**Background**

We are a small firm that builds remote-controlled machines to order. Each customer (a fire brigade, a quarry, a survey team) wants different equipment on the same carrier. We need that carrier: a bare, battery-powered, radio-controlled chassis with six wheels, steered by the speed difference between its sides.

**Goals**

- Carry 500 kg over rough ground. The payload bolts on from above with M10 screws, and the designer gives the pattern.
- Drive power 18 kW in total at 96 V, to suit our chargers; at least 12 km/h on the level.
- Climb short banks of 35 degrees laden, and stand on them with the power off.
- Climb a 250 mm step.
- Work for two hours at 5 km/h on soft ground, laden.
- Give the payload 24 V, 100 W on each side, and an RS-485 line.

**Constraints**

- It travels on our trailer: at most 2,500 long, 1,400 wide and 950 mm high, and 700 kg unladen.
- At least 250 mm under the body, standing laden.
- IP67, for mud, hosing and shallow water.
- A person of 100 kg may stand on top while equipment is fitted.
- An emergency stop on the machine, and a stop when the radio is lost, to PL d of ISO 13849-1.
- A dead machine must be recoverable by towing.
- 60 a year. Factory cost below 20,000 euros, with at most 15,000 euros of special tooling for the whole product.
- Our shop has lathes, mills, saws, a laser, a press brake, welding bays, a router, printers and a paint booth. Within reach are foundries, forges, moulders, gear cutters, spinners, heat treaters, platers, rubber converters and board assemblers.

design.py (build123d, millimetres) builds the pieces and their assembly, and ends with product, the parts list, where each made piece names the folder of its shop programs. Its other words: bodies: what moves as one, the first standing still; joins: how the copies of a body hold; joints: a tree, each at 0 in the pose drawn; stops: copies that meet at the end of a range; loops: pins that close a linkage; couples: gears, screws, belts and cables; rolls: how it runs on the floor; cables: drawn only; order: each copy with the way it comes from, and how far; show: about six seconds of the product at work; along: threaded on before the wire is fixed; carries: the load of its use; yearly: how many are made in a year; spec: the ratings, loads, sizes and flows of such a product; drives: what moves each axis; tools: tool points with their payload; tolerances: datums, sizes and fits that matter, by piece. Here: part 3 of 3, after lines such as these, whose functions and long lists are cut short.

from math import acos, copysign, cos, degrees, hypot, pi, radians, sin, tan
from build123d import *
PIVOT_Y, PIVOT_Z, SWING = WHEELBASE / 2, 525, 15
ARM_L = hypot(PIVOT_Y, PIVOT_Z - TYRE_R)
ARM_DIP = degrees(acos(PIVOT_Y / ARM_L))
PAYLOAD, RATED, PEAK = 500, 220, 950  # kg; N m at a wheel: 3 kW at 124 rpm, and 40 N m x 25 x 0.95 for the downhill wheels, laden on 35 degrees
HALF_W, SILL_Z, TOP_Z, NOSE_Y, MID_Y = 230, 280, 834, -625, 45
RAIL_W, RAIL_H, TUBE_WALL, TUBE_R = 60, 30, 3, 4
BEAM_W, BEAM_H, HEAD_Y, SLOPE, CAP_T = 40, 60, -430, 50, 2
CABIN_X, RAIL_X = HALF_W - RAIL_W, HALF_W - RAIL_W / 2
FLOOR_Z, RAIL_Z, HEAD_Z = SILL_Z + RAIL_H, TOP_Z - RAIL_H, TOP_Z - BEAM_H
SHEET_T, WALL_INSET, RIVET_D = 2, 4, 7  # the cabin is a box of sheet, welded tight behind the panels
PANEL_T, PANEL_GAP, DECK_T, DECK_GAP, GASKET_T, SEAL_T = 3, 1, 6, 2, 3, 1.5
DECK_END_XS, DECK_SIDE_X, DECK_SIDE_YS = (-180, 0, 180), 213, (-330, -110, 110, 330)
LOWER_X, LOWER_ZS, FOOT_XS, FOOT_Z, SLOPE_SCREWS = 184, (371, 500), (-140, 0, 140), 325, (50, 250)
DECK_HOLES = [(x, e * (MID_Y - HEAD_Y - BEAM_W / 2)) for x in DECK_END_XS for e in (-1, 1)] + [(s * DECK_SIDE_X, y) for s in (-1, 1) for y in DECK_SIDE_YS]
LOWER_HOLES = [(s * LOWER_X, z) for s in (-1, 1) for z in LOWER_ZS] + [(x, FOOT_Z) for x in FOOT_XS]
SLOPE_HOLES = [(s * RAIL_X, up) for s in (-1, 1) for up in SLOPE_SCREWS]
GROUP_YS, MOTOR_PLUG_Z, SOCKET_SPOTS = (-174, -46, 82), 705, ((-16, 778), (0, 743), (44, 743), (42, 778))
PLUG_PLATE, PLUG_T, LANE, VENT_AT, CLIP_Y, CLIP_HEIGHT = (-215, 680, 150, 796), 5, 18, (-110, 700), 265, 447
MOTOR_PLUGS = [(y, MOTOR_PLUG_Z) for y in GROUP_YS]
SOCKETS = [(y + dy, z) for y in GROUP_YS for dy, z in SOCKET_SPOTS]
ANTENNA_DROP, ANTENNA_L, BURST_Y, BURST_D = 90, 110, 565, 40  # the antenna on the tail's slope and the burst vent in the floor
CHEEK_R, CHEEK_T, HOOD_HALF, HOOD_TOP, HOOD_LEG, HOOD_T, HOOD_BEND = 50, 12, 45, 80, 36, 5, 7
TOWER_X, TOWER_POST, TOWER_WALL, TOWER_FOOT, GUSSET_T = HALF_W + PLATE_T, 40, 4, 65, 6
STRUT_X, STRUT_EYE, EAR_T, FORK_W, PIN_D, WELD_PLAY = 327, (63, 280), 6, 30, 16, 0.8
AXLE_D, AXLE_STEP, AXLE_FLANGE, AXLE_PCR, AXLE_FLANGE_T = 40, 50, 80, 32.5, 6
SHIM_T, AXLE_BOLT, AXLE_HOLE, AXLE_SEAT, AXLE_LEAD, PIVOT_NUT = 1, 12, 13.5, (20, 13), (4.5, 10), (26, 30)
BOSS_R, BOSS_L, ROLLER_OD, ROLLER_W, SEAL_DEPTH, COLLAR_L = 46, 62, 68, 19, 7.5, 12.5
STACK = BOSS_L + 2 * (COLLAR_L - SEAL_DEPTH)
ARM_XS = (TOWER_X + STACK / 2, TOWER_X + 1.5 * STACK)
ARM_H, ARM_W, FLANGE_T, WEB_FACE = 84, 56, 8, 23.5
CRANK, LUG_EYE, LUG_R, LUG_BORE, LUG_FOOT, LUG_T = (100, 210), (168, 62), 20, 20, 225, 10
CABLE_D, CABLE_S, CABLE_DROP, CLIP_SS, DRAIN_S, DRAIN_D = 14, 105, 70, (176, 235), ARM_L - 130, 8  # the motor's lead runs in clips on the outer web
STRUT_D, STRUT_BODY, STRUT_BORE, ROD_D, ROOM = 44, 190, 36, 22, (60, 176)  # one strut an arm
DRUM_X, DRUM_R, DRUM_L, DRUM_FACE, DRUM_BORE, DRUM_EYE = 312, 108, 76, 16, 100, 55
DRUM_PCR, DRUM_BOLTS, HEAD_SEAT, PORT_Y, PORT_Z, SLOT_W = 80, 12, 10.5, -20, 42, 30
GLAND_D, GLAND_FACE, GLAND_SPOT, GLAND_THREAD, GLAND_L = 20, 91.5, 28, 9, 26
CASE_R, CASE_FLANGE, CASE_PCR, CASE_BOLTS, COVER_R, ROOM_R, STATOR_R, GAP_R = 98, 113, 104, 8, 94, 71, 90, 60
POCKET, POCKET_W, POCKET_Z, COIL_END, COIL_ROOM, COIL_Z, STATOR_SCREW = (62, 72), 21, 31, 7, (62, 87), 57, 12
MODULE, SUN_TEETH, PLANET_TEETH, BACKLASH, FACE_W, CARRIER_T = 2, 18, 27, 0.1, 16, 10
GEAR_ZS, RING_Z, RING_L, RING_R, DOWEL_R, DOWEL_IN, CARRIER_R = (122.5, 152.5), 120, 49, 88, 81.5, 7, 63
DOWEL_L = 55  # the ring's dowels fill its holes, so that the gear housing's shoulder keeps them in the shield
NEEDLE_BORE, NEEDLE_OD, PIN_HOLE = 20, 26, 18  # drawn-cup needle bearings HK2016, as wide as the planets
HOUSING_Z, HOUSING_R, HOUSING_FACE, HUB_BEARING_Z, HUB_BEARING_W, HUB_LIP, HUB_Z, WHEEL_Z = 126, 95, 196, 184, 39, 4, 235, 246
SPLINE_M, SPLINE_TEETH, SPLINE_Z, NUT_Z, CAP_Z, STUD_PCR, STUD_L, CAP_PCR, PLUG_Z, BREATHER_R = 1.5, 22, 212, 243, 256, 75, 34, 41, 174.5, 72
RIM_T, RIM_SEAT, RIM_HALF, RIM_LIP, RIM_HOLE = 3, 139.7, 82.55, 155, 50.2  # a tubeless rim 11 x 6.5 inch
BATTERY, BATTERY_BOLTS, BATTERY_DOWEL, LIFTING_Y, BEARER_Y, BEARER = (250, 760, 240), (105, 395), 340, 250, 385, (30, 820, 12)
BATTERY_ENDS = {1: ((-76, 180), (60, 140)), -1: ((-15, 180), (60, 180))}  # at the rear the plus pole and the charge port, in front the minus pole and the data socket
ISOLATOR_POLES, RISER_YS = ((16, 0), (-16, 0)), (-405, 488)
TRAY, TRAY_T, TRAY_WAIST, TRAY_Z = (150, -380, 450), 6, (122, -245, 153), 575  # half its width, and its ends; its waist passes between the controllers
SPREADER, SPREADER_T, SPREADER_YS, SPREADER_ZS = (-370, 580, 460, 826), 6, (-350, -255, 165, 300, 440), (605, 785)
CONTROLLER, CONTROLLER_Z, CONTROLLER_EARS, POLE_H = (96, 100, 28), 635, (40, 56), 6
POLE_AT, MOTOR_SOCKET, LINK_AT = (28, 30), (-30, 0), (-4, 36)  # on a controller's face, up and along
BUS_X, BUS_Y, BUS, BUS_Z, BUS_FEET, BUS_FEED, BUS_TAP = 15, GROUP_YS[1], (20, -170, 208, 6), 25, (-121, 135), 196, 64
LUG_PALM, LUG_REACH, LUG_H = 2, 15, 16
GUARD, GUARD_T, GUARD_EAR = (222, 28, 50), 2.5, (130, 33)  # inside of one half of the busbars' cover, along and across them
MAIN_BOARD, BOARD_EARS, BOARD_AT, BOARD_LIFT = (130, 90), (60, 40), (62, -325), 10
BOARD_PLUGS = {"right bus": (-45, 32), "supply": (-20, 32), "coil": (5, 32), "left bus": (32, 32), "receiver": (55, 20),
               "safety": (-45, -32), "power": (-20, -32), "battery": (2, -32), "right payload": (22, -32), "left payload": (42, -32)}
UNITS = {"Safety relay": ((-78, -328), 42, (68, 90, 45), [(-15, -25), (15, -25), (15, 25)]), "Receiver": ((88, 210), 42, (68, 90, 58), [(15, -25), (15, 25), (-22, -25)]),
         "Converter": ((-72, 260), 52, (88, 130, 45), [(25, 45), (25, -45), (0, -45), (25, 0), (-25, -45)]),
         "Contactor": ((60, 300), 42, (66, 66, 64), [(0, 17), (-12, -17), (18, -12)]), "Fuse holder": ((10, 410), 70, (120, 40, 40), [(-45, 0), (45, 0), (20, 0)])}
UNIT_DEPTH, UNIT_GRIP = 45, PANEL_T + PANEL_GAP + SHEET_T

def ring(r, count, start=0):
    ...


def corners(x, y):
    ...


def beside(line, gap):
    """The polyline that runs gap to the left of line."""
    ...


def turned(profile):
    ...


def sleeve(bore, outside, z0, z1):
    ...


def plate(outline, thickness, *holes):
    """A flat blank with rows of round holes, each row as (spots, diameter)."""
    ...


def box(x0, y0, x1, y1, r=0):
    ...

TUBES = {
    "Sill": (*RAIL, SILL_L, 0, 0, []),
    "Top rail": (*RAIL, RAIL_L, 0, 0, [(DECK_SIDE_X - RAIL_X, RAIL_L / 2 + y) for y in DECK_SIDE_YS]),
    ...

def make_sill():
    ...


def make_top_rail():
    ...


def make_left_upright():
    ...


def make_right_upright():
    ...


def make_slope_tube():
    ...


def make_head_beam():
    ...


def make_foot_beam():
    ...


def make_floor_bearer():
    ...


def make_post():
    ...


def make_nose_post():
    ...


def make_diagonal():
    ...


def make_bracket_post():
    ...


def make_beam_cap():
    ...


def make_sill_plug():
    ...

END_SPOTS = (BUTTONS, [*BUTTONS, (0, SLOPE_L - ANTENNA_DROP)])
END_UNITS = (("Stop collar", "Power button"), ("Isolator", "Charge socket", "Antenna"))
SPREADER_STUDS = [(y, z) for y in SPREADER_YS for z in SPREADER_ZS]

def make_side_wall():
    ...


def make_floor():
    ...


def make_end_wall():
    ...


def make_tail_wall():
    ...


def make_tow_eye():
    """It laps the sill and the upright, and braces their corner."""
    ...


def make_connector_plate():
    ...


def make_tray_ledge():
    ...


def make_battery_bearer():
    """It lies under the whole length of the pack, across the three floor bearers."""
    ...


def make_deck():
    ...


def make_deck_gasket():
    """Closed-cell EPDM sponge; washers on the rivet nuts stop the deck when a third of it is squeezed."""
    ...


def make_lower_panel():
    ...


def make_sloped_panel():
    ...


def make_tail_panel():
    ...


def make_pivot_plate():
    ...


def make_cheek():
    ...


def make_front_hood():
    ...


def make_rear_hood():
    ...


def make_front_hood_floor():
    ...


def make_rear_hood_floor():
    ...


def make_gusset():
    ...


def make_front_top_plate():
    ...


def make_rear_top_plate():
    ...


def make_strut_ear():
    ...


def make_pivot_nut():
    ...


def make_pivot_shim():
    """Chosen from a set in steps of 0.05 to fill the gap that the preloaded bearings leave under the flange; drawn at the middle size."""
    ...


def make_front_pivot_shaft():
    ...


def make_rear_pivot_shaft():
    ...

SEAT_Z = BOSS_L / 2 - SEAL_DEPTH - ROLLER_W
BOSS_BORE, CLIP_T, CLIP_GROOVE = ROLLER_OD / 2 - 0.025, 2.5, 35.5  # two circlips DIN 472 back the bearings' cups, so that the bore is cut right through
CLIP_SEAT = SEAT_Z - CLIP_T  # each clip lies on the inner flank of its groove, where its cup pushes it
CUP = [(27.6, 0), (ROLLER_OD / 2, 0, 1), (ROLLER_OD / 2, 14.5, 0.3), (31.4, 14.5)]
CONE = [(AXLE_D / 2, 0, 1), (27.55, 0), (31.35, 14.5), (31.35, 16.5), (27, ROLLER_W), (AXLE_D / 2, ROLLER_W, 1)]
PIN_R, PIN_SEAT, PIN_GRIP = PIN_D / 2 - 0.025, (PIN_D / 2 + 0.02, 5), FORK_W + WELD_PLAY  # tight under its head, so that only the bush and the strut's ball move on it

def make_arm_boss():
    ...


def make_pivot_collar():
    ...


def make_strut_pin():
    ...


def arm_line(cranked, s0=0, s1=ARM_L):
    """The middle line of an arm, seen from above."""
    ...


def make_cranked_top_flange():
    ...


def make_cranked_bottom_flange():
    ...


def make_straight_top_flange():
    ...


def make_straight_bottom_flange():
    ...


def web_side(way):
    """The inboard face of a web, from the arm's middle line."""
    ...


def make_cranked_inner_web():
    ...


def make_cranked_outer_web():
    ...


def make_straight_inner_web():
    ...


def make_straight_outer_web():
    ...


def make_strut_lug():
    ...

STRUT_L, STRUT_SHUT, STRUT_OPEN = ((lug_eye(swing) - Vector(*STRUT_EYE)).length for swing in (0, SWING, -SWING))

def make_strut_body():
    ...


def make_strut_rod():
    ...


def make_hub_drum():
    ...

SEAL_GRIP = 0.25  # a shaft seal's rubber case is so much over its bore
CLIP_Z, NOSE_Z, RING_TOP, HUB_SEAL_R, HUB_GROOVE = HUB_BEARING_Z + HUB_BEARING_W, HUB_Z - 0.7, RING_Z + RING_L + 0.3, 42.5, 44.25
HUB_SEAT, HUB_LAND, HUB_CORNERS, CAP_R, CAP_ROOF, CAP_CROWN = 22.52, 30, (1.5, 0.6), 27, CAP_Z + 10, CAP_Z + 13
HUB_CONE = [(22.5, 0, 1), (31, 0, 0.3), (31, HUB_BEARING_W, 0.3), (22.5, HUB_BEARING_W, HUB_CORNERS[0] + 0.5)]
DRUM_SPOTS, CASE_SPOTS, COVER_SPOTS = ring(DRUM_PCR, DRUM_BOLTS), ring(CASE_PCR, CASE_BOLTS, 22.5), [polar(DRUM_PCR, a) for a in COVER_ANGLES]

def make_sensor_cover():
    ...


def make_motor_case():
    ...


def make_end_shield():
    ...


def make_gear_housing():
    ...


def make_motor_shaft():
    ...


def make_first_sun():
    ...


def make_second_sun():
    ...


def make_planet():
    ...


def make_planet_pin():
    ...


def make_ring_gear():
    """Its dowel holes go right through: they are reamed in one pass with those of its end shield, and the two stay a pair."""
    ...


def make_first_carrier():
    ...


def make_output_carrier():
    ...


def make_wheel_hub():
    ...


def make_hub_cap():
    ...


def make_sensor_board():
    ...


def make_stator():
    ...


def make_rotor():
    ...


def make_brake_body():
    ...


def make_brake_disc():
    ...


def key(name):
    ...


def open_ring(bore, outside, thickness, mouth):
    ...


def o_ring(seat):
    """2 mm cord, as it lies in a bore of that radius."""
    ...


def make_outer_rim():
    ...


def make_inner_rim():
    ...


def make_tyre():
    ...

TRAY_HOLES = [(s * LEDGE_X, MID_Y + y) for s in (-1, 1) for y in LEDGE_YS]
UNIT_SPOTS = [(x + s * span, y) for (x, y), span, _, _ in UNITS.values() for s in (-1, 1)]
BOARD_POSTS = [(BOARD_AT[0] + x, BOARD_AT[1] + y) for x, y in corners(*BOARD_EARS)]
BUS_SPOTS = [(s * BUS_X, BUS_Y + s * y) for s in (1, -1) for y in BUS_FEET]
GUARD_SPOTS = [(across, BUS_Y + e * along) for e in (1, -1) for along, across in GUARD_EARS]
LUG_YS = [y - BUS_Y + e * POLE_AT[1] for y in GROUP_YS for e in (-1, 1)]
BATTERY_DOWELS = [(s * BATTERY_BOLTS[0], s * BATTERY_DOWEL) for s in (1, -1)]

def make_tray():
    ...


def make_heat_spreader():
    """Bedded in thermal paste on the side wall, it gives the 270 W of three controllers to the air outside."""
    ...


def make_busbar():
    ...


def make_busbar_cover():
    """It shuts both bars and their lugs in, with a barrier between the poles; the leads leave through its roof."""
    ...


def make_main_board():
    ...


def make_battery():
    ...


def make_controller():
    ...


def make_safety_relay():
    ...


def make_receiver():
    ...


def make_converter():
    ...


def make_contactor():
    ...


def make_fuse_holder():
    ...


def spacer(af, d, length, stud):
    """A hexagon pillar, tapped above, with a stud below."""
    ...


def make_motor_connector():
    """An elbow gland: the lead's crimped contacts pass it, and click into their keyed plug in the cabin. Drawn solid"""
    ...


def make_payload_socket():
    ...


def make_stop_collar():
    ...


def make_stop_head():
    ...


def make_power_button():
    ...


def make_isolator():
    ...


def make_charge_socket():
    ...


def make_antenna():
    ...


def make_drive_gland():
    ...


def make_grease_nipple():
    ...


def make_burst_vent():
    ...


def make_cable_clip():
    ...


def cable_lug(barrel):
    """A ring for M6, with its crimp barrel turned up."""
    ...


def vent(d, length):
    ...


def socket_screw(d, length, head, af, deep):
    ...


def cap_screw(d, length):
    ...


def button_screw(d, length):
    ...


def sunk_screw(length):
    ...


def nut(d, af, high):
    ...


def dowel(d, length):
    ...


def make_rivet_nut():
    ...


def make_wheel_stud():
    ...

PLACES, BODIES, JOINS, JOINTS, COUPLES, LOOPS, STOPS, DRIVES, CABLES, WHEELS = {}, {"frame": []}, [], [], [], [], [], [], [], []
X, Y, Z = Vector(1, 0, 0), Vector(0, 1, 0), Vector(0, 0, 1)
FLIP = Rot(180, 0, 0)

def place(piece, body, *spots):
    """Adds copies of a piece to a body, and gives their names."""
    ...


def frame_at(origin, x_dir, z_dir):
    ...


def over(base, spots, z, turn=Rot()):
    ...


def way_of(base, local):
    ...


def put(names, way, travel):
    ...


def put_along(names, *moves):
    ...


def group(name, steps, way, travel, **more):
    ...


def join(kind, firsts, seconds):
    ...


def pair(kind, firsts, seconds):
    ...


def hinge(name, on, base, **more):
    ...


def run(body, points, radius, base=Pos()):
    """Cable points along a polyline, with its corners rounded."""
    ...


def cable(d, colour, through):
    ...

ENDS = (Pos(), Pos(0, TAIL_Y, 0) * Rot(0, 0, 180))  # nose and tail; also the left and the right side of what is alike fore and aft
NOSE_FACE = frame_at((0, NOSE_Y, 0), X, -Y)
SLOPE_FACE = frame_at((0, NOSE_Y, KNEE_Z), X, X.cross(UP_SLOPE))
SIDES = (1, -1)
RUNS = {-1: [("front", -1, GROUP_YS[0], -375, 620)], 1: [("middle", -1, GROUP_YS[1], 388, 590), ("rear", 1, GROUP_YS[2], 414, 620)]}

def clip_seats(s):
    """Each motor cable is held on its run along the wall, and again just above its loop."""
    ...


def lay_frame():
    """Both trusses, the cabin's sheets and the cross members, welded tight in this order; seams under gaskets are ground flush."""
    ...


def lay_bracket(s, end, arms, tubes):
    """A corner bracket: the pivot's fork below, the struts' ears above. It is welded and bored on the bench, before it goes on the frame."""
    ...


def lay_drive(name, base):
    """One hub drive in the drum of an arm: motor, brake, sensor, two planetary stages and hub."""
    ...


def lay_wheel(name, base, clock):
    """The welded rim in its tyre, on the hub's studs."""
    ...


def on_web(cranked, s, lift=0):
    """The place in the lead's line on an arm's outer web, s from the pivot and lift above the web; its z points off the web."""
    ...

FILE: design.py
def lay_station(name, s, end, ahead, plug_y, drop_y, run_z):
    """One arm with its bearings, strut, drive and cable. Gives the steps before and after its shaft goes in, and those of its drive and wheel."""
    arm, cranked, out, pivot = f"{name} arm", ahead < 0, X * s, Vector(0, end * PIVOT_Y, PIVOT_Z)
    base = frame_at(pivot, (0, ahead * cos(radians(ARM_DIP)), -sin(radians(ARM_DIP))), out)
    hand, kind, middle = s * ahead, "Cranked" if cranked else "Straight", ARM_XS[not cranked]
    up, along, drive, upright = way_of(base, Y * hand), way_of(base, X), base * Pos(ARM_L, 0, DRUM_X), Rot() if hand > 0 else FLIP
    at = lambda piece, *spots: place(piece, arm, *spots)
    both = lambda gap: [base * Pos(0, 0, middle) * turn * Pos(0, 0, gap) for turn in (FLIP, Rot())]
    boss_seat, lug_seat, clip_spots = base * Pos(0, 0, middle) * upright, base * Pos(0, 0, STRUT_X) * upright * Pos(0, 0, -LUG_T / 2), [base * on_web(cranked, far) for far in CLIP_SS]
    boss, nipple, drum = at("Arm boss", boss_seat), at("Grease nipple", boss_seat * Plane.XZ.location * Pos(0, 0, BOSS_R)), at("Hub drum", drive)
    top, bottom = (at(f"{kind} {side} flange", base * Pos(0, way * (ARM_H - FLANGE_T) / 2 + FLANGE_T / 2, 0) * Rot(90, 0, 0)) for side, way in (("top", hand), ("bottom", -hand)))
    webs = [at(f"{kind} {side} web", base if cranked else base * Pos(0, 0, middle + web_side(way)))[0] for side, way in (("inner", -1), ("outer", 1))]
    lug, bush = at("Strut lug", lug_seat), at("Lug bush", lug_seat * Pos(*LUG_EYE, 0))
    cups, seals = at("Pivot bearing cup", *both(SEAT_Z)), at("Pivot seal", *both(BOSS_L / 2 - 7))
    clips, studs, holders = at("Pivot circlip", *both(CLIP_SEAT)), at("Clip stud", *clip_spots), at("Cable clip", *clip_spots)
    cones, collars = place("Pivot bearing cone", "frame", *both(SEAT_Z)), place("Pivot collar", "frame", *both(SEAT_Z + ROLLER_W))
    join("weld", top + bottom + webs, boss + drum)
    join("weld", webs, top + bottom)
    join("weld", lug, top)
    join("weld", studs, webs[1:])
    join("press", cups + seals, boss)
    pair("press", bush + holders, lug + studs)
    on_studs = lambda names: [put([copy], way_of(spot, Z), 15) for copy, spot in zip(names, clip_spots)]
    steps = [put(bottom, up, 20), put(webs, up, 90), put(top, up, 20), put(boss, -along, 60), put(drum, along, 60), put(lug, up, 30), *on_studs(studs),
             put(bush, out, 15), put(nipple, -up, 15), *on_studs(holders)]
    for k, way in enumerate((-out, out)):
        steps += [put([clips[k]], way, 35), put([cups[k], cones[k]], way, 35), put([seals[k]], way, 15), put([collars[k]], way, 20)]

    eye = pivot + out * STRUT_X + Y * ahead * STRUT_EYE[0] + Z * STRUT_EYE[1]
    foot = (base * Pos(LUG_EYE[0], hand * LUG_EYE[1], STRUT_X)).position
    down, strut, rod = (foot - eye).normalized(), f"{name} strut", f"{name} rod"
    outer_ear = next(f"Strut ear-{k + 1}" for k, spot in enumerate(PLACES["Strut ear"]) if ((spot * Pos(*STRUT_EYE, EAR_T / 2)).position - eye - out * (FORK_W - EAR_T) / 2).length < 1)
    barrel, piston = place("Strut body", strut, frame_at(eye, out, down)), place("Strut rod", rod, frame_at(eye, out, down))
    pins = [(place("Strut pin", body, spot), place("Strut clip", body, spot * Pos(0, 0, PIN_GRIP + 0.02))) for body, p in (("frame", eye), (rod, foot)) for spot in [frame_at(p + out * FORK_W / 2, Z, -out)]]
    pair("press", [pin for (pin,), _ in pins], [outer_ear, *piston])
    hinge(arm, "frame", base * Pos(0, 0, middle), axis=(ahead, 0, 0), range=[-SWING, SWING], holds_by="load")  # the strut's gas, charged for the payload, holds it at 0 against the wheel's load
    hinge(strut, "frame", Pos(eye))
    JOINTS.append({"name": rod, "type": "slide", "on": strut, "moves": rod, "at": tuple(eye + down * ROOM[1]), "axis": tuple(down), "range": [STRUT_SHUT - STRUT_L, STRUT_OPEN - STRUT_L]})
    LOOPS.append({"between": [rod, arm], "at": tuple(foot), "axis": (1, 0, 0)})
    STOPS.extend({"joint": arm, "at": angle, "between": barrel + piston} for angle in (-SWING, SWING))
    after = [put(barrel + piston, (Y * ahead + Z * 0.2).normalized(), 70), put([pin for (pin,), _ in pins], out, 45), put([clip for _, (clip,) in pins], -Z, 20)]

    # The drive comes with its lead, which is pressed into the clips from outside and hangs in a loop under the pivot.
    lane, radius = s * (CABIN_X + LANE), 3.5 * CABLE_D
    turn, level, port = on_web(cranked, CABLE_S, LANE).position, on_web(cranked, CRANK[1], LANE).position, Vector(ARM_L - GLAND_FACE, PORT_Y, DRUM_X + PORT_Z)
    crank = [(x, PORT_Y, z) for x, z in beside(arm_line(cranked), WEB_FACE + LANE)[2:3] if cranked]
    rise, low = port - X * (GLAND_L + radius / 2), Vector(turn.X, -hand * CABLE_DROP, turn.Z)
    on_arm = [low, turn, *crank, rise + (Z - X) * (level.Z - port.Z), rise, port + X * GLAND_THREAD]
    start, entry = Vector(lane, plug_y, MOTOR_PLUG_Z - 28), (base * Pos(low)).position
    drop = Vector(lane, drop_y, entry.Z)
    chord = entry - drop
    cable(CABLE_D, "black", run("frame", [start, (lane, plug_y, run_z), (lane, drop_y, run_z), drop], radius)
          + [["frame", tuple(drop + chord * 0.45 - Z * chord.length * 0.45), tuple(chord.normalized())]] + run(arm, on_arm, radius, base))
    last = [*group(f"{name} drive", lay_drive(name, drive), out, 90), put(at("Drum bolt", *over(drive, DRUM_SPOTS, HEAD_SEAT, FLIP)), -out, 45), *lay_wheel(name, drive, 0 if cranked else 180)]
    return group(arm, steps, (Y * ahead - Z).normalized(), 120), after, last


BATTERY_SEAT, TRAY_TOP = Pos(0, MID_Y, FLOOR_Z + SHEET_T + BEARER[2]), Pos(0, 0, TRAY_Z + TRAY_T)
BARS = [TRAY_TOP * Pos(0, BUS_Y, 0) * Rot(0, 0, angle) for angle in (0, 180)]  # plus and minus


def controller_seat(s, y):
    return frame_at((s * (CABIN_X - SHEET_T - SPREADER_T), y, CONTROLLER_Z), Z, -X * s)


def lay_electrics():
    """The burst vent, the battery, the controllers and fittings on the side walls, and the tray."""
    at = lambda piece, *spots: place(piece, "frame", *spots)
    on_bars = lambda z, *taps: [bar * Pos(BUS_X, y, BUS_Z + z) for bar, ys in zip(BARS, taps) for y in ys]
    lugs, feeds, floor = (LUG_YS, [*LUG_YS, BUS_TAP]), ([BUS_FEED], [BUS_FEED]), Pos(0, BURST_Y, FLOOR_Z)
    dowels = at("Battery dowel", *over(BATTERY_SEAT, BATTERY_DOWELS, -DOWEL_IN))
    pair("press", dowels, ["Battery bearer-1", "Battery bearer-2"])
    steps = [put(at("Burst vent", floor * FLIP), -Z, 20), put_along(at("Vent nut", floor * Pos(0, 0, SHEET_T)), Z * 40, Y * -200, Z * 520), put(dowels, Z, 20),
             put(at("Battery", BATTERY_SEAT), Z, 540), put(at("Battery bolt", *over(BATTERY_SEAT, corners(*BATTERY_BOLTS), 5)), Z, 25)]
    for s in SIDES:
        inward, seats, skin = -X * s, [controller_seat(s, y) for y in GROUP_YS], s * (CABIN_X - SHEET_T - SPREADER_T)
        bank = [put(at("Heat spreader", frame_at((skin + (s - 1) * SPREADER_T / 2, 0, 0), Y, X)), inward, 20), put(at("Controller", *seats), inward, 40),
                put(at("Unit screw", *(spot for seat in seats for spot in over(seat, corners(*CONTROLLER_EARS), 5))), inward, 20)]
        face, clips = frame_at((s * (CABIN_X + PLUG_T), 0, 0), Y * s, X * s), at("Cable clip", *clip_seats(s))
        pair("press", clips, [clip.replace("Cable clip", "Clip stud") for clip in clips])
        steps += [{"group": f"controllers {s}", "steps": bank}, put_along([f"@controllers {s}"], inward * 20, Z * 270),
                  put(at("Spreader nut", *(frame_at((skin, y, z), Y, inward) for y, z in SPREADER_STUDS)), inward, 15),
                  put(at("Motor connector", *over(face, [(s * y, z) for y, z in MOTOR_PLUGS], 0)) + at("Payload socket", *over(face, [(s * y, z) for y, z in SOCKETS], 0))
                      + at("Cabin vent", face * Pos(s * VENT_AT[0], VENT_AT[1], 0)), X * s, 14), put(clips, X * s, 12)]
    tray = [put(at("Tray", Pos(0, 0, TRAY_Z)), Z, 20), put([at(name, TRAY_TOP * Pos(*spot, 0))[0] for name, (spot, *_) in UNITS.items()], Z, 80),
            put(at("Insulator", *over(TRAY_TOP, BUS_SPOTS, 0)) + at("Board pillar", *over(TRAY_TOP, BOARD_POSTS, 0)), Z, 20),
            put(at("Busbar", *on_bars(0, [0], [0])), Z, 20),
            *group("board with sensor", [put(at("Main board", TRAY_TOP * Pos(*BOARD_AT, BOARD_LIFT)), Z, 20), put(at("Tilt sensor", TRAY_TOP * Pos(*BOARD_AT, BOARD_LIFT + 1.6)), Z, 10)], Z, 20),
            put(at("Controller lug", *on_bars(BUS[3], *lugs)) + at("Feed lug", *on_bars(BUS[3], *feeds)), Z, 20),
            put(at("Busbar screw", *over(TRAY_TOP, BUS_SPOTS, BUS_Z + BUS[3])) + at("Lug screw", *on_bars(BUS[3] + LUG_PALM, *lugs), *on_bars(BUS[3] + LUG_PALM, *feeds))
                + at("Board screw", *over(TRAY_TOP, BOARD_POSTS, BOARD_LIFT + 1.6)), Z, 20),
            put(at("Busbar cover", *(bar * Rot(0, 0, 90) for bar in BARS)), Z, 60), put(at("Unit screw", *over(TRAY_TOP, UNIT_SPOTS, 5)) + at("Guard screw", *over(TRAY_TOP, GUARD_SPOTS, GUARD[2] + GUARD_T)), Z, 70)]
    join("glue", ["Tilt sensor-1"], ["Main board-1"])
    return steps + [*group("tray", tray, Z, 280), put(at("Tray screw", *over(TRAY_TOP, TRAY_HOLES, 0)), Z, 20)]


def fit_in_panel(names, seat):
    """The isolator comes from behind and has its nut outside; the other units the other way round."""
    behind = names == ["Isolator-1"]
    out, nut = way_of(seat, Z), place("Panel nut", "frame", seat if behind else seat * Pos(0, 0, -UNIT_GRIP) * FLIP)
    from_cabin = (out * -55, Y * copysign(100, -out.Y), Z * 220)
    return [put_along(names, *from_cabin), put(nut, out, 55)] if behind else [put(names, out, 55), put_along(nut, *from_cabin)]


def rivet_nuts(face, holes, tubes):
    """Blind rivet nuts in the tubes behind a cover, which sits on their flanges."""
    nuts = place("Rivet nut", "frame", *over(face, holes, 0))
    pair("crimp", nuts, tubes)
    return put(nuts, way_of(face, Z), 20)


def lay_covers():
    """The steps of the panels, and those of the deck, which closes last."""
    at, lift, steps = lambda piece, *spots: place(piece, "frame", *spots), Pos(0, 0, PANEL_GAP), []
    for k, (end, panel, units, spots) in enumerate(zip(ENDS, ("Sloped panel", "Tail panel"), END_UNITS, END_SPOTS)):
        face, slope = end * NOSE_FACE, end * SLOPE_FACE
        out, normal = way_of(face, Z), way_of(slope, Z)
        seats = over(slope * lift, spots, PANEL_T)
        fitted = [at(unit, seat) for unit, seat in zip(units, seats)]
        if "Stop collar" in units:
            fitted[0] += place("Stop head", "stop button", seats[0])
            JOINTS.append({"name": "stop button", "type": "slide", "on": "frame", "moves": "stop button", "at": tuple(seats[0].position), "axis": tuple(normal), "range": [-6, 0], "holds_by": fitted[0]})
        plugs = at("Sill plug", *(end * frame_at((s * RAIL_X, NOSE_Y, SILL_Z + RAIL_H / 2), X, Y) for s in SIDES))
        pair("press", plugs, ["Sill-1", "Sill-2"][:: SIDES[k]])
        uprights = [f"{'Left' if x > 0 else 'Right'} upright-{1 + (x * SIDES[k] < 0)}" for x, _ in LOWER_HOLES[:4]] + [f"Foot beam-{k + 1}"] * len(FOOT_XS)
        slopes = [f"Slope tube-{k + 1 + 2 * (x * SIDES[k] < 0)}" for x, _ in SLOPE_HOLES]
        steps += [put(plugs, out, 20), rivet_nuts(face, LOWER_HOLES, uprights), rivet_nuts(slope, SLOPE_HOLES, slopes),
                  put(at("Lower panel", face * lift), out, 20), put(at("Panel screw", *over(face * lift, LOWER_HOLES, PANEL_T)), out, 20),
                  put(at("Button seal", *over(slope, spots, (PANEL_GAP - SEAL_T) / 2)), normal, 20), put(at(panel, slope * lift), normal, 60),
                  put(at("Panel screw", *over(slope * lift, SLOPE_HOLES, PANEL_T)), normal, 20), *(step for names, seat in zip(fitted, seats) for step in fit_in_panel(names, seat))]
    top = Pos(0, MID_Y, TOP_Z)
    rails = [f"Top rail-{1 + (x < 0)}" if abs(x) == DECK_SIDE_X else f"Head beam-{1 + (y > 0)}" for x, y in DECK_HOLES]
    return steps, [rivet_nuts(top, DECK_HOLES, rails), put(at("Deck gasket", top * Pos(0, 0, (DECK_GAP - GASKET_T) / 2)), Z, 20), put(at("Deck washer", *over(top, DECK_HOLES, PANEL_GAP)), Z, 20),
                   put(at("Deck", top * Pos(0, 0, DECK_GAP)), Z, 20), put(at("Deck screw", *over(top, DECK_HOLES, DECK_GAP + DECK_T)), Z, 25)]


def lay_out():
    order, truss = lay_frame()
    corners_of = [(s, end, arms) for s in SIDES for end, arms in ((-1, 1), (1, 2))]
    for s, end, arms in corners_of:
        order += lay_bracket(s, end, arms, truss[s][end])
    order += lay_electrics()
    (panels, deck), drives = lay_covers(), []
    order += panels
    for s, end, arms in corners_of:
        laid = [lay_station(f"{'left' if s > 0 else 'right'} {name}", s, end, *rest) for name, *rest in RUNS[end]]
        seat = frame_at((s * TOWER_X, end * PIVOT_Y, PIVOT_Z), Y, X * s)
        order += [step for before, _, _ in laid for step in before]
        name, head = ("Front", "Rear")[arms - 1], arms * STACK + 1 + CHEEK_T + SHIM_T + AXLE_FLANGE_T
        order += [put(place("Pivot shim", "frame", seat * Pos(0, 0, head - AXLE_FLANGE_T - SHIM_T)), X * s, 10), put(place(name + " pivot shaft", "frame", seat), X * s, arms * STACK + 50),
                  put(place(name + " pivot bolt", "frame", seat * Pos(0, 0, head - AXLE_SEAT[1])), X * s, arms * STACK + 70), put(place("Pivot screw", "frame", *over(seat, ring(AXLE_PCR, 6), head)), X * s, 25)]
        order += [step for _, after, _ in laid for step in after]
        drives += [step for _, _, last in laid for step in last]
    return order + drives + deck

def lay_wiring():
    """The leads inside the cabin."""
    deck, inside = TRAY_TOP.position.Z, CABIN_X - 4
    pole = {name: [Vector(x + dx, y + dy, deck + size[2] + POLE_H) for dx, dy in poles] for name, ((x, y), _, size, poles) in UNITS.items()}
    plug = {name: Vector(BOARD_AT[0] + x, BOARD_AT[1] + y, deck + BOARD_LIFT + 2) for name, (x, y) in BOARD_PLUGS.items()}
    bus = lambda bar, y: (BARS[bar] * Pos(BUS_X, y + LUG_REACH, BUS_Z + BUS[3] + LUG_H)).position
    lead = lambda d, colour, *points: cable(d, colour, run("frame", points, 3.2 * d))
    above = lambda point, z: Vector(point.X, point.Y, deck + z)
    arch = lambda d, colour, a, b, z: lead(d, colour, a, above(a, z), above(b, z), b)
    behind = lambda end, k, x=0: [(ENDS[end] * SLOPE_FACE * Pos(END_SPOTS[end][k][0] + x, END_SPOTS[end][k][1], PANEL_GAP + PANEL_T - UNIT_DEPTH - more)).position for more in (0, 28)]
    for s, side, output in zip(SIDES, ("left", "right"), pole["Converter"][3:]):
        link = [plug[side + " bus"], above(plug[side + " bus"], 75)]
        for y in GROUP_YS:
            on_face = lambda u, v, off=0: (controller_seat(s, y) * Pos(u, v, CONTROLLER[2] + POLE_H + off)).position
            for bar, way, colour in ((0, 1, "red"), (1, -1, "black")):
                lug, terminal = bus(bar, way * (y - BUS_Y) + s * POLE_AT[1]), on_face(POLE_AT[0], way * POLE_AT[1])
                lead(7, colour, lug, (lug.X, lug.Y, terminal.Z), terminal)
            bight = on_face(*MOTOR_SOCKET, 3.4 * CABLE_D)
            lead(CABLE_D, "black", on_face(*MOTOR_SOCKET), bight, (bight.X, y, MOTOR_PLUG_Z), (s * (CABIN_X - 6), y, MOTOR_PLUG_Z))
            lead(6, "purple", *link, on_face(LINK_AT[0], -s * LINK_AT[1], 28), on_face(LINK_AT[0], -s * LINK_AT[1]))
            link = [on_face(LINK_AT[0], s * LINK_AT[1], off) for off in (0, 28)]
        pins = [[Vector(s * (inside - off), y + dy, z) for off in (0, 20)] for y, z in SOCKETS for dy in (-3.5, 3.5)]
        for a, b in zip(pins[1::2], pins[2::2]):
            lead(4.5, "blue", *a, *b[::-1])
        for source, (pin, bend) in ((plug[side + " payload"], pins[0]), (output, pins[-1])):
            lead(4.5, "blue", source, (source.X, source.Y, pin.Z), bend - X * s * 20, pin)
    pack = lambda end, k, reach: (BATTERY_SEAT * Pos(BATTERY_ENDS[end][k][0], end * (BATTERY[1] / 2 + reach), BATTERY_ENDS[end][k][1])).position
    plus, port, minus, data, (front, rear) = pack(1, 0, 12), pack(1, 1, 4), pack(-1, 0, 12), pack(-1, 1, 4), RISER_YS
    (feed, _), (out, bend), fuse, charge, aerial = behind(1, 0, ISOLATOR_POLES[0][0]), behind(1, 0, ISOLATOR_POLES[1][0]), pole["Fuse holder"], behind(1, 1), behind(1, 2)
    lead(13, "red", plus, (plus.X, rear, plus.Z), (plus.X, rear, feed.Z - (feed.Y - rear) / tan(radians(SLOPE))), feed)
    lead(13, "red", out, bend, (fuse[0].X, fuse[0].Y, bend.Z), fuse[0])
    arch(13, "red", fuse[1], pole["Contactor"][0], 118)
    arch(13, "red", pole["Contactor"][1], bus(0, BUS_FEED), 118)
    lead(13, "black", minus, (minus.X, front, minus.Z), (minus.X, front, deck + 112), above(bus(1, BUS_FEED), 112), bus(1, BUS_FEED))
    lead(9, "orange", *charge, (port.X, charge[1].Y, port.Z), port)
    lead(5, "purple", data, (data.X, front, data.Z), (data.X, front, deck + 45), above(plug["battery"], 45), plug["battery"])
    arch(4, "red", fuse[2], pole["Converter"][0], 75)
    arch(4, "black", pole["Converter"][1], bus(1, BUS_TAP), 105)
    arch(6, "grey", pole["Converter"][2], plug["supply"], 140)
    arch(5, "grey", pole["Contactor"][2], plug["coil"], 155)
    arch(4, "grey", pole["Receiver"][0], plug["receiver"], 145)
    arch(5, "grey", pole["Receiver"][2], pole["Safety relay"][2], 165)
    lead(4, "white", *aerial, (aerial[1].X, 440, deck + 170), above(pole["Receiver"][1], 170), pole["Receiver"][1])
    arch(6, "grey", pole["Safety relay"][1], plug["safety"], 80)
    for k, (terminal, z) in enumerate(((pole["Safety relay"][0], 140), (plug["power"], 150))):
        lead(5, "grey", *behind(0, k), above(terminal, z), terminal)


ORDER = lay_out()
lay_wiring()
STATIONS = [[f"{side} {row} arm" for side in ("left", "right")] for row in ("front", "middle", "rear")]


def copies(piece, solid):
    return [spot * solid for spot in PLACES[piece]]


if __name__ == "__main__":
    assembly = Compound(children=[
        *copies("Sill", make_sill()),  # Sill
        *copies("Top rail", make_top_rail()),  # Top rail
        *copies("Left upright", make_left_upright()),  # Left upright
        *copies("Right upright", make_right_upright()),  # Right upright
        *copies("Slope tube", make_slope_tube()),  # Slope tube
        *copies("Head beam", make_head_beam()),  # Head beam
        *copies("Foot beam", make_foot_beam()),  # Foot beam
        *copies("Floor bearer", make_floor_bearer()),  # Floor bearer
        *copies("Post", make_post()),  # Post
        *copies("Nose post", make_nose_post()),  # Nose post
        *copies("Diagonal", make_diagonal()),  # Diagonal
        *copies("Bracket post", make_bracket_post()),  # Bracket post
        *copies("Beam cap", make_beam_cap()),  # Beam cap
        *copies("Side wall", make_side_wall()),  # Side wall
        *copies("Floor", make_floor()),  # Floor
        *copies("End wall", make_end_wall()),  # End wall
        *copies("Tail wall", make_tail_wall()),  # Tail wall
        *copies("Tow eye", make_tow_eye()),  # Tow eye
        *copies("Connector plate", make_connector_plate()),  # Connector plate
        *copies("Tray ledge", make_tray_ledge()),  # Tray ledge
        *copies("Battery bearer", make_battery_bearer()),  # Battery bearer
        *copies("Pivot plate", make_pivot_plate()),  # Pivot plate
        *copies("Pivot nut", make_pivot_nut()),  # Pivot nut
        *copies("Cheek", make_cheek()),  # Cheek
        *copies("Front hood", make_front_hood()),  # Front hood
        *copies("Rear hood", make_rear_hood()),  # Rear hood
        *copies("Front hood floor", make_front_hood_floor()),  # Front hood floor
        *copies("Rear hood floor", make_rear_hood_floor()),  # Rear hood floor
        *copies("Gusset", make_gusset()),  # Gusset
        *copies("Front top plate", make_front_top_plate()),  # Front top plate
        *copies("Rear top plate", make_rear_top_plate()),  # Rear top plate
        *copies("Strut ear", make_strut_ear()),  # Strut ear
        *copies("Arm boss", make_arm_boss()),  # Arm boss
        *copies("Cranked top flange", make_cranked_top_flange()),  # Cranked top flange
        *copies("Cranked bottom flange", make_cranked_bottom_flange()),  # Cranked bottom flange
        *copies("Straight top flange", make_straight_top_flange()),  # Straight top flange
        *copies("Straight bottom flange", make_straight_bottom_flange()),  # Straight bottom flange
        *copies("Cranked inner web", make_cranked_inner_web()),  # Cranked inner web
        *copies("Cranked outer web", make_cranked_outer_web()),  # Cranked outer web
        *copies("Straight inner web", make_straight_inner_web()),  # Straight inner web
        *copies("Straight outer web", make_straight_outer_web()),  # Straight outer web
        *copies("Strut lug", make_strut_lug()),  # Strut lug
        *copies("Deck", make_deck()),  # Deck
        *copies("Lower panel", make_lower_panel()),  # Lower panel
        *copies("Sloped panel", make_sloped_panel()),  # Sloped panel
        *copies("Tail panel", make_tail_panel()),  # Tail panel
        *copies("Deck gasket", make_deck_gasket()),  # Deck gasket
        *copies("Front pivot shaft", make_front_pivot_shaft()),  # Front pivot shaft
        *copies("Rear pivot shaft", make_rear_pivot_shaft()),  # Rear pivot shaft
        *copies("Pivot shim", make_pivot_shim()),  # Pivot shim
        *copies("Pivot collar", make_pivot_collar()),  # Pivot collar
        *copies("Strut pin", make_strut_pin()),  # Strut pin
        *copies("Hub drum", make_hub_drum()),  # Hub drum
        *copies("Sensor cover", make_sensor_cover()),  # Sensor cover
        *copies("Motor case", make_motor_case()),  # Motor case
        *copies("End shield", make_end_shield()),  # End shield
        *copies("Gear housing", make_gear_housing()),  # Gear housing
        *copies("Motor shaft", make_motor_shaft()),  # Motor shaft
        *copies("First sun", make_first_sun()),  # First sun
        *copies("Second sun", make_second_sun()),  # Second sun
        *copies("Planet", make_planet()),  # Planet
        *copies("Planet pin", make_planet_pin()),  # Planet pin
        *copies("Ring gear", make_ring_gear()),  # Ring gear
        *copies("First carrier", make_first_carrier()),  # First carrier
        *copies("Output carrier", make_output_carrier()),  # Output carrier
        *copies("Wheel hub", make_wheel_hub()),  # Wheel hub
        *copies("Hub cap", make_hub_cap()),  # Hub cap
        *copies("Outer rim", make_outer_rim()),  # Outer rim
        *copies("Inner rim", make_inner_rim()),  # Inner rim
        *copies("Sensor board", make_sensor_board()),  # Sensor board
        *copies("Main board", make_main_board()),  # Main board
        *copies("Tray", make_tray()),  # Tray
        *copies("Heat spreader", make_heat_spreader()),  # Heat spreader
        *copies("Busbar", make_busbar()),  # Busbar
        *copies("Busbar cover", make_busbar_cover()),  # Busbar cover
        *copies("Sill plug", make_sill_plug()),  # Sill plug
        *copies("Strut body", make_strut_body()),  # Strut body
        *copies("Strut rod", make_strut_rod()),  # Strut rod
        *copies("Stator", make_stator()),  # Stator
        *copies("Rotor", make_rotor()),  # Rotor
        *copies("Brake body", make_brake_body()),  # Brake body
        *copies("Brake disc", make_brake_disc()),  # Brake disc
        *copies("Key", key("Key")),  # Key
        *copies("Brake key", key("Brake key")),  # Brake key
        *copies("Tyre", make_tyre()),  # Tyre
        *copies("Wheel stud", make_wheel_stud()),  # Wheel stud
        *copies("Battery", make_battery()),  # Battery
        *copies("Controller", make_controller()),  # Controller
        *copies("Safety relay", make_safety_relay()),  # Safety relay
        *copies("Receiver", make_receiver()),  # Receiver
        *copies("Converter", make_converter()),  # Converter
        *copies("Contactor", make_contactor()),  # Contactor
        *copies("Fuse holder", make_fuse_holder()),  # Fuse holder
        *copies("Motor connector", make_motor_connector()),  # Motor connector
        *copies("Payload socket", make_payload_socket()),  # Payload socket
        *copies("Stop collar", make_stop_collar()),  # Stop collar
        *copies("Stop head", make_stop_head()),  # Stop head
        *copies("Power button", make_power_button()),  # Power button
        *copies("Isolator", make_isolator()),  # Isolator
        *copies("Charge socket", make_charge_socket()),  # Charge socket
        *copies("Antenna", make_antenna()),  # Antenna
        *copies("Drive gland", make_drive_gland()),  # Drive gland
        *copies("Grease nipple", make_grease_nipple()),  # Grease nipple
        *copies("Burst vent", make_burst_vent()),  # Burst vent
        *copies("Cable clip", make_cable_clip()),  # Cable clip
        *copies("Rivet nut", make_rivet_nut()),  # Rivet nut
        *copies("Pivot bearing cup", turned(CUP)),  # Pivot bearing cup
        *copies("Pivot bearing cone", turned(CONE)),  # Pivot bearing cone
        *copies("Pivot seal", sleeve(50, ROLLER_OD + SEAL_GRIP, 0, 7)),  # Pivot seal
        *copies("Motor bearing outer", sleeve(27.1, 42, 0, 12)),  # Motor bearing outer
        *copies("Motor bearing inner", sleeve(20, 27, 0, 12)),  # Motor bearing inner
        *copies("Hub bearing outer", sleeve(62.1, 84, 0, HUB_BEARING_W)),  # Hub bearing outer
        *copies("Hub bearing inner", turned(HUB_CONE)),  # Hub bearing inner
        *copies("Motor seal", sleeve(20, 32 + SEAL_GRIP, 0, 5)),  # Motor seal
        *copies("Hub seal", sleeve(2 * HUB_LAND, 2 * HUB_SEAL_R + SEAL_GRIP, 0, 8)),  # Hub seal
        *copies("Hub circlip", open_ring(76.5, 2 * HUB_GROOVE, 3, 14)),  # Hub circlip
        *copies("Pivot circlip", open_ring(61, 2 * CLIP_GROOVE, CLIP_T, 12)),  # Pivot circlip
        *copies("Bush", sleeve(16, 20.04, 0, 12)),  # Bush
        *copies("Needle bearing", sleeve(NEEDLE_BORE + 0.04, NEEDLE_OD + 0.03, 0, FACE_W)),  # Needle bearing
        *copies("Planet washer", sleeve(NEEDLE_BORE + 0.1, 35, 0, 1)),  # Planet washer
        *copies("Lug bush", sleeve(PIN_D, LUG_BORE + 0.06, 0, LUG_T)),  # Lug bush
        *copies("Thrust washer", sleeve(16.2, 26, 0, 1)),  # Thrust washer
        *copies("Wave washer", sleeve(34, 41, 0, 1)),  # Wave washer
        *copies("Cover O-ring", o_ring(ROOM_R)),  # Cover O-ring
        *copies("Shield O-ring", o_ring(STATOR_R)),  # Shield O-ring
        *copies("Housing O-ring", o_ring(HOUSING_R)),  # Housing O-ring
        *copies("Cap O-ring", o_ring(CAP_R)),  # Cap O-ring
        *copies("Button seal", sleeve(22, 36, 0, SEAL_T)),  # Button seal
        *copies("Ring dowel", dowel(8, DOWEL_L)),  # Ring dowel
        *copies("Battery dowel", dowel(8, 20)),  # Battery dowel
        *copies("Sensor magnet", turned([(0, 0), (3, 0), (3, 2.5), (0, 2.5)])),  # Sensor magnet
        *copies("Tilt sensor", plate(box(-4.5, -4, 4.5, 4), 3.3)),  # Tilt sensor
        *copies("Drive vent", vent(6, 6)),  # Drive vent
        *copies("Cabin vent", vent(5, 6)),  # Cabin vent
        *copies("Clip stud", turned([(0, 0), (4.5, 0), (4.5, 1), (2.5, 1), (2.5, 9, 0.5), (0, 9)])),  # Clip stud
        *copies("Wall stud", turned([(0, 0), (2.5, 0), (2.5, 16, 0.6), (0, 16)])),  # Wall stud
        *copies("Controller lug", cable_lug(11)),  # Controller lug
        *copies("Feed lug", cable_lug(16)),  # Feed lug
        *copies("Deck washer", sleeve(5.3, 10, 0, 1)),  # Deck washer
        *copies("Valve", turned([(0, -RIM_T - 3), (7, -RIM_T - 3), (7, -RIM_T - 0.2), (5.75, -RIM_T - 0.2), (5.75, 4), (4, 12), (4, 24, 1), (0, 24)])),  # Valve
        *copies("Oil plug", socket_screw(8, 10, [(4, 0), (0, 0)], 4, 4)),  # Oil plug
        *copies("Release plug", socket_screw(8, 8, [(4, 0), (0, 0)], 4, 4)),  # Release plug
        *copies("Stator screw", socket_screw(6, STATOR_SCREW, [(3, 0), (0, 0)], 3, 3.5)),  # Stator screw
        *copies("Axle washer", sleeve(22, 42, 0, 4)),  # Axle washer
        *copies("Axle nut", nut(20, 30, 16)),  # Axle nut
        *copies("Wheel nut", nut(12, 18, 12)),  # Wheel nut
        *copies("Panel nut", nut(22, 27, 5)),  # Panel nut
        *copies("Vent nut", nut(BURST_D, 46, 6)),  # Vent nut
        *copies("Spreader nut", nut(5, 8, 4.7)),  # Spreader nut
        *copies("Strut clip", open_ring(12, 23, 1.3, 10.5)),  # Strut clip
        *copies("Insulator", spacer(17, 6, BUS_Z, 6)),  # Insulator
        *copies("Board pillar", spacer(5.5, 3, BOARD_LIFT, 5)),  # Board pillar
        *copies("Front pivot bolt", cap_screw(AXLE_BOLT, 120)),  # Front pivot bolt
        *copies("Rear pivot bolt", cap_screw(AXLE_BOLT, 190)),  # Rear pivot bolt
        *copies("Drum bolt", cap_screw(10, 30)),  # Drum bolt
        *copies("Case bolt", cap_screw(8, 35)),  # Case bolt
        *copies("Battery bolt", cap_screw(8, 16)),  # Battery bolt
        *copies("Brake screw", cap_screw(5, 30)),  # Brake screw
        *copies("Unit screw", cap_screw(5, 10)),  # Unit screw
        *copies("Guard screw", cap_screw(5, 60)),  # Guard screw
        *copies("Board screw", cap_screw(3, 6)),  # Board screw
        *copies("Tray screw", cap_screw(5, 12)),  # Tray screw
        *copies("Busbar screw", cap_screw(6, 16)),  # Busbar screw
        *copies("Lug screw", cap_screw(6, 8)),  # Lug screw
        *copies("Pivot screw", button_screw(6, 16)),  # Pivot screw
        *copies("Cap screw", button_screw(5, 10)),  # Cap screw
        *copies("Panel screw", button_screw(5, 16)),  # Panel screw
        *copies("Deck screw", sunk_screw(20)),  # Deck screw
        *copies("Cover screw", sunk_screw(16)),  # Cover screw
    ])

BLACK = "#161616 paint"


def made(material, finish, *names):
    return {name: {"folder": name.lower().replace(" ", "_"), "material": material, "finish": finish} for name in names}


def bought(name, material, finish, grams, *threads, **more):
    """Each thread is (male, diameter, pitch, from z, to z)."""
    listed = [{"male": male, "d": d, "pitch": pitch, "from": [0, 0, z0], "to": [0, 0, z1]} for male, d, pitch, z0, z1 in threads]
    return {"bought": name, "material": material, "finish": finish, "grams": grams, **({"threads": listed} if listed else {}), **more}


# A strut acts on a lever of 159 against the wheel's 407.5 and carries only the sprung mass, 280 kg empty and 780 kg laden: 1.2 and 3.3 kN. A counter-pressure chamber
# round its rod, charged by its maker, keeps it stiff as it extends, so that the body does not keel over on a slope. Its valve takes the charge for each payload, 28 to 49 bar
# on the piston's 10.2 cm2. At full bump the laden strut pushes 13 kN before its cushion acts.
STRUT = ("two-chamber gas-over-oil suspension strut 44/22, stroke 84, gas room 80 cm3, counter-pressure chamber 38 cm3 at 1.7 kN, charged to 1.2 kN at ride height empty, "
         "20 kN at most, with end cushions and a spherical bearing in its eye")
MOTOR = "frameless brushless motor 180 x 32, 96 V 3 kW, 3100 rpm, 12 N m rated, 40 N m peak, with thermistor"
BRAKE = "spring-applied holding brake 24 V 40 N m, over-excited, 20 W holding, with release threads"
STOP = "emergency stop switch 22 mm, two break contacts 24 V 10 A, IP67"
PANEL_THREAD = (True, 22, 1, 0, -18)

product = {
    "name": "Six-wheel differential robot chassis",
    "yearly": 60,
    "pieces": {
        **made("mild steel S235", BLACK, *TUBES, "Beam cap", "Side wall", "Floor", "End wall", "Tail wall", "Connector plate", "Tray ledge", "Battery bearer"),
        **made("structural steel S355", BLACK, "Pivot plate", "Pivot nut", "Cheek", "Front hood", "Rear hood", "Gusset", "Front top plate", "Rear top plate", "Strut ear", "Arm boss", "Strut lug", "Tow eye",
               "Cranked top flange", "Cranked bottom flange", "Straight top flange", "Straight bottom flange", "Cranked inner web", "Cranked outer web", "Straight inner web", "Straight outer web",
               "Front hood floor", "Rear hood floor"),
        **made("cast steel", BLACK, "Hub drum"),
        **made("aluminium 5052-H32", BLACK, "Deck", "Lower panel", "Sloped panel", "Tail panel"),
        **made("foam", "black rubber", "Deck gasket"),
        **made("stainless steel 304", "steel", "Pivot shim"),
        **made("alloy steel 42CrMo4", "blackened steel", "Front pivot shaft", "Rear pivot shaft"),
        **made("alloy steel 42CrMo4", "black nickel", "Wheel hub"),
        **made("stainless steel 420", "steel", "Pivot collar", "Strut pin"),
        **made("alloy steel 42CrMo4", "steel", "Motor shaft", "Ring gear", "First carrier", "Output carrier"),
        **made("case-hardening steel 16MnCr5", "steel", "First sun", "Second sun", "Planet", "Planet pin"),
        **made("aluminium 6061-T6", BLACK, "Sensor cover", "Motor case", "End shield", "Gear housing", "Hub cap"),
        **made("structural steel S355", BLACK, "Outer rim", "Inner rim"),
        **made("FR4", "green plastic", "Sensor board", "Main board"),
        **made("aluminium 5052-H32", "aluminium", "Tray", "Heat spreader"),
        **made("ABS V0", "orange plastic", "Busbar cover"),
        **made("copper", "tin", "Busbar"),
        "Tyre": bought("tubeless mud tyre 25 x 8-11, open tread 19 deep, 1 bar", "rubber NR", "#2c2c2c rubber", 10000),
        "Valve": bought("snap-in tyre valve TR412", "rubber EPDM", "black rubber", 10),
        "Strut body": bought(STRUT, "steel", BLACK, 1300),
        "Strut rod": bought(STRUT, "steel", "blackened steel", 1100),
        "Stator": bought(MOTOR, "electrical steel", "copper", 4100),
        "Rotor": bought(MOTOR, "electrical steel", "steel", 2150),
        "Brake body": bought(BRAKE, "steel", "zinc steel", 2000),
        "Brake disc": bought(BRAKE, "steel", "blackened steel", 200),
        "Pivot bearing cup": bought("tapered roller bearing 32008", "steel", "steel", 110),
        "Pivot bearing cone": bought("tapered roller bearing 32008", "steel", "steel", 170),
        "Motor bearing outer": {"bought": "BEARING 6004"},
        "Motor bearing inner": {"bought": "BEARING 6004"},
        "Hub bearing outer": bought("double-row angular-contact bearing 45 x 84 x 39", "steel", "steel", 480),
        "Hub bearing inner": bought("double-row angular-contact bearing 45 x 84 x 39", "steel", "steel", 370),
        "Pivot seal": bought("shaft seal 50 x 68 x 7 with dust lip", "rubber NBR", "black rubber", 20),
        "Motor seal": bought("shaft seal 20 x 32 x 5", "rubber FKM", "brown rubber", 5),
        "Hub seal": bought("shaft seal 60 x 85 x 8 with dust lip", "rubber NBR", "black rubber", 35),
        "Hub circlip": bought("circlip DIN 472 85 x 3", "spring steel", "blackened steel", 26, flexible=True),
        "Pivot circlip": bought("circlip DIN 472 68 x 2.5", "spring steel", "blackened steel", 16, flexible=True),
        "Bush": bought("sintered bronze bush 16 x 20 x 12", "sintered bronze", "bronze", 10),  # they only centre the second sun, whose three tooth loads cancel
        "Needle bearing": bought("drawn-cup needle roller bearing HK2016, 20 x 26 x 16", "steel", "steel", 19),
        "Planet washer": bought("hardened thrust washer AS2035, 20 x 35 x 1", "steel", "steel", 5),
        "Lug bush": bought("filament-wound bush with PTFE liner 16 x 20 x 10, 140 MPa", "glass-fibre epoxy", "black plastic", 2),
        "Grease nipple": bought("grease nipple DIN 71412 M6", "steel", "blackened steel", 3, (True, 6, 1, 0, -5.5)),
        "Thrust washer": bought("hardened thrust washer 16 x 26 x 1", "steel", "steel", 3),
        "Wave washer": bought("wave washer 34 x 41, 3 high when free", "spring steel", "blackened steel", 2, flexible=True),
        **{name + " O-ring": {"bought": f"ORING {2 * seat - 4}x2"} for name, seat in (("Cover", ROOM_R), ("Shield", STATOR_R), ("Housing", HOUSING_R), ("Cap", CAP_R))},
        "Button seal": bought("closed-cell sponge seal 22 x 36 x 1.5", "foam", "black rubber", 1),
        "Cable clip": bought("cable clip 14 for a weld stud", "PA66", "black plastic", 5),
        "Clip stud": bought("fir-tree weld stud 5 x 9 with a flange of 9", "steel", BLACK, 1),
        "Rivet nut": bought("closed-end blind rivet nut M5, set in sealant", "steel", "zinc steel", 3, (False, 5, 0.8, -5, -14.5)),
        "Controller lug": bought("angled cable lug 16 mm2 M6", "copper", "tin", 7),
        "Feed lug": bought("angled cable lug 50 mm2 M6", "copper", "tin", 20),
        "Drive gland": bought("EMC cable gland M20 x 1.5 for 10 to 14 mm, with O-ring, IP68", "brass", "chrome", 40, (True, GLAND_D, 1.5, 0, -GLAND_THREAD)),
        "Burst vent": bought("burst vent M40 x 1.5 with O-ring, opens at 0.2 bar, IP67", "aluminium", "black plastic", 70, (True, BURST_D, 1.5, 0, -10)),
        "Vent nut": bought("lock nut M40 x 1.5", "brass", "brass", 25, (False, BURST_D, 1.5, 0, 6)),
        "Drive vent": bought("membrane vent M6", "stainless steel", "chrome", 10, (True, 6, 1, 0, -6)),
        "Cabin vent": bought("membrane vent M5", "stainless steel", "blackened steel", 10, (True, 5, 0.8, 0, -6)),
        "Sill plug": bought("ribbed tube plug 60 x 30", "HDPE", "black plastic", 10),
        "Key": bought("parallel key DIN 6885 A 5 x 5 x 14", "steel", "steel", 3),
        "Brake key": bought("parallel key DIN 6885 A 5 x 5 x 22", "steel", "steel", 4),
        "Wheel stud": bought("knurled wheel stud M12 x 34", "steel", "blackened steel", 42, (True, 12, 1.75, WHEEL_Z - HUB_Z, STUD_L)),
        "Axle washer": bought("hardened washer ASTM F436M M20, 22 x 42 x 4", "steel", "zinc steel", 32),
        "Battery": bought("lithium NMC battery 26S 96 V 9 kWh with fuse, protection board, thermistors, insulation monitor, CAN, a fused and switched 30 A charge port and lifting eyes", "aluminium", "blue paint", 70000),
        "Controller": bought("brushless motor controller 96 V 150 A peak, fused, CAN, with safe torque off and 24 V brake output", "aluminium", "aluminium", 650),
        "Safety relay": bought("dual-channel safety relay 24 V 2 W, contacts 8 A, with feedback loop, PL d", "PA6", "yellow plastic", 220),
        "Receiver": bought("radio control receiver 2.4 GHz 24 V 3 W, with two stop contacts PL d, serial line and antenna socket", "ABS", "grey plastic", 300),
        "Tilt sensor": bought("three-axis inclinometer for a circuit board, soldered", "PA6", "black plastic", 1),
        "Antenna": bought("stub antenna 2.4 GHz for a 22 mm panel hole, IP67", "PA6", "black plastic", 70, PANEL_THREAD),
        "Converter": bought("DC-DC converter 96 V to 24 V 500 W, with three fused outputs", "aluminium", "aluminium", 1000),
        "Contactor": bought("contactor 120 V 500 A, coil 24 V, with precharge and mirror contact", "PA6-GF30", "black plastic", 450),
        "Fuse holder": bought("fuse 250 A 150 V in covered holder, with a fused tap of 10 A", "PA6-GF30", "grey plastic", 250),
        "Insulator": bought("busbar insulator M6 x 25", "bakelite", "red plastic", 15, (True, 6, 1, 0, -6), (False, 6, 1, BUS_Z, BUS_Z - 12)),
        "Board pillar": bought("hexagon pillar M3 x 10", "brass", "brass", 2, (True, 3, 0.5, 0, -5), (False, 3, 0.5, BOARD_LIFT, BOARD_LIFT - 6)),
        "Motor connector": bought("elbow cable gland M25 x 1.5 for 14 mm, with O-ring, IP68", "brass", "chrome", 110, (True, 25, 1.5, 0, -PLUG_T - 6)),
        "Payload socket": bought("payload socket M16, 4 poles, 24 V 5 A and RS-485, with cap, IP67", "brass", "chrome", 35, (True, 16, 1.5, 0, -PLUG_T - 4)),
        "Stop collar": bought(STOP, "PA6", "#f2c400 plastic", 45, PANEL_THREAD),
        "Stop head": bought(STOP, "PA6", "#e01018 plastic", 15),
        "Power button": bought("latching power switch 22 mm 24 V 10 A, IP67", "PA6", "black plastic", 40, PANEL_THREAD),
        "Isolator": bought("battery isolator switch 120 V 300 A, IP67", "PA6-GF30", "black plastic", 250, (True, 22, 1, -UNIT_GRIP, 10)),
        "Charge socket": bought("charge socket 120 V 30 A with pilot contact and cap, IP67", "PA6", "black plastic", 60, PANEL_THREAD),
        "Panel nut": bought("panel nut M22 x 1", "brass", "brass", 8, (False, 22, 1, 0, 5)),
        "Sensor magnet": {"bought": "MAGNET 6x2.5"},  # magnetised across its diameter
        "Ring dowel": {"bought": f"ISO2338 8x{DOWEL_L}"},
        "Battery dowel": {"bought": "ISO2338 8x20"},
        "Wall stud": {"bought": "STUD M5x16", "finish": BLACK},  # clinched flush in the flat sheet and painted over
        "Strut clip": {"bought": "DIN6799 12"},
        "Axle nut": bought("all-metal lock nut M20 x 1.5, 16 high", "steel", "zinc steel", 55, (False, 20, 1.5, 0, 16)),
        "Wheel nut": bought("all-metal lock nut ISO 7042 M12", "steel", "blackened steel", 17, (False, 12, 1.75, 0, 12)),
        **{name: {"bought": size} for name, size in (("Oil plug", "ISO4026 M8x10"), ("Case bolt", "ISO4762 M8x35"), ("Battery bolt", "ISO4762 M8x16"), ("Brake screw", "ISO4762 M5x30"), ("Unit screw", "ISO4762 M5x10"),
                                                     ("Tray screw", "ISO4762 M5x12"), ("Board screw", "ISO4762 M3x6"), ("Busbar screw", "ISO4762 M6x16"), ("Lug screw", "ISO4762 M6x8"), ("Cover screw", "ISO10642 M5x16"),
                                                     ("Deck washer", "ISO7089 M5"), ("Spreader nut", "ISO4032 M5"), ("Guard screw", "ISO4762 M5x60"), ("Stator screw", "ISO4026 M6x12"))},
        **{name: {"bought": size, "finish": "blackened steel"} for name, size in (("Drum bolt", "ISO4762 M10x30"), ("Pivot screw", "ISO7380 M6x16"), ("Release plug", "ISO4026 M8x8"), ("Cap screw", "ISO7380 M5x10"),
                                                                                  ("Panel screw", "ISO7380 M5x16"), ("Deck screw", "ISO10642 M5x20"), ("Front pivot bolt", "ISO4762 M12x120"), ("Rear pivot bolt", "ISO4762 M12x190"))},
    },
    "tolerances": {"together": [["End shield", "Ring gear"]]},
    "bodies": BODIES,
    "joins": JOINS,
    "joints": JOINTS,
    "stops": STOPS,
    "loops": LOOPS,
    "couples": COUPLES,
    "drives": DRIVES,
    "rolls": {"along": [0, -1, 0], "wheels": WHEELS},
    "tools": [{"on": "Deck-1", "at": [0, MID_Y, TOP_Z + DECK_GAP + DECK_T], "payload_kg": PAYLOAD}],
    "carries": [{"on": [f"{name} top plate-{k}" for name in ("Front", "Rear") for k in (1, 2)], "newtons": round(PAYLOAD * 9.81)}, {"on": ["Deck-1"], "newtons": round(PAYLOAD * 9.81)}],
    # 96 V rail: battery, 188 A at full power and 450 A for seconds; 50 mm2 through isolator, 250 A slow fuse and contactor to the covered busbars; 16 mm2 to each fused controller.
    #   It floats, and the pack watches its insulation. The pack sends its limits over CAN; it is charged to 4.1 V a cell, which leaves room for braking, and the board slows down as that room shrinks.
    # Charge circuit: 30 A from the socket to the pack's fused port, which is dead until a charger closes the pilot contact; the pilot also reaches the board, which then keeps the stop circuit open.
    # 24 V rail: converter, fed from the fuse holder's 10 A tap. One 10 A output goes through the power button to the main board, which makes 5 V for itself and passes 24 V on to the receiver.
    # Payload: a 5 A output of the converter and an RS-485 line of the board run through the twelve sockets of each side; a computer there can command the chassis.
    # Radio: a coaxial lead from the antenna on the tail to the receiver, and a serial line from there to the board.
    # Tilt: past the lean set for the payload, the board stops the wheels, then lets the machine only back out the way it came.
    # Stop circuit: both contacts of the stop button, with the receiver's two spliced in series beside the relay, go to the safety relay, which feeds the contactor's coil, all brakes and the controllers' torque enable, and closes only if the
    #   contactor's mirror contact shows it open. The board drops that relay through two transistors in series when radio or CAN fail, and reads back its output and the mirror contact.
    # Each wheel: one controller on the bus cable (CAN, terminated in the last controller of each side, and the stop circuit's 24 V); the drive's own hybrid lead, through a gland at each
    #   end to a keyed plug on the controller, carries three 6 mm2 phases (31 A, 130 A for 10 s), the brake pair (0.8 A), and screened pairs for the sensor board (5 V) and the thermistor.
    "cables": CABLES,
    "order": ORDER,
    "show": [{"move": {"roll": 500}, "seconds": 1},
             *({"move": {"roll": 500 + 600 * (k + 1), **{arm: SWING * (row == k) for row, arms in enumerate(STATIONS) for arm in arms}}, "seconds": 1, "steady": True} for k in range(4)),
             {"move": {"roll": 2200}, "seconds": 1}],
    "spec": {"size": [1240, 2270, 843], "grams": 550000, "volts": 96, "watts": 18000, "ip": 67,
             "loads": [{"joint": "left front wheel", "newton_metres": PEAK}, {"on": "Wheel hub-1", "newtons": 5200, "way": [0, 0, 1]}]},  # peak torque; three times a laden wheel's load
}
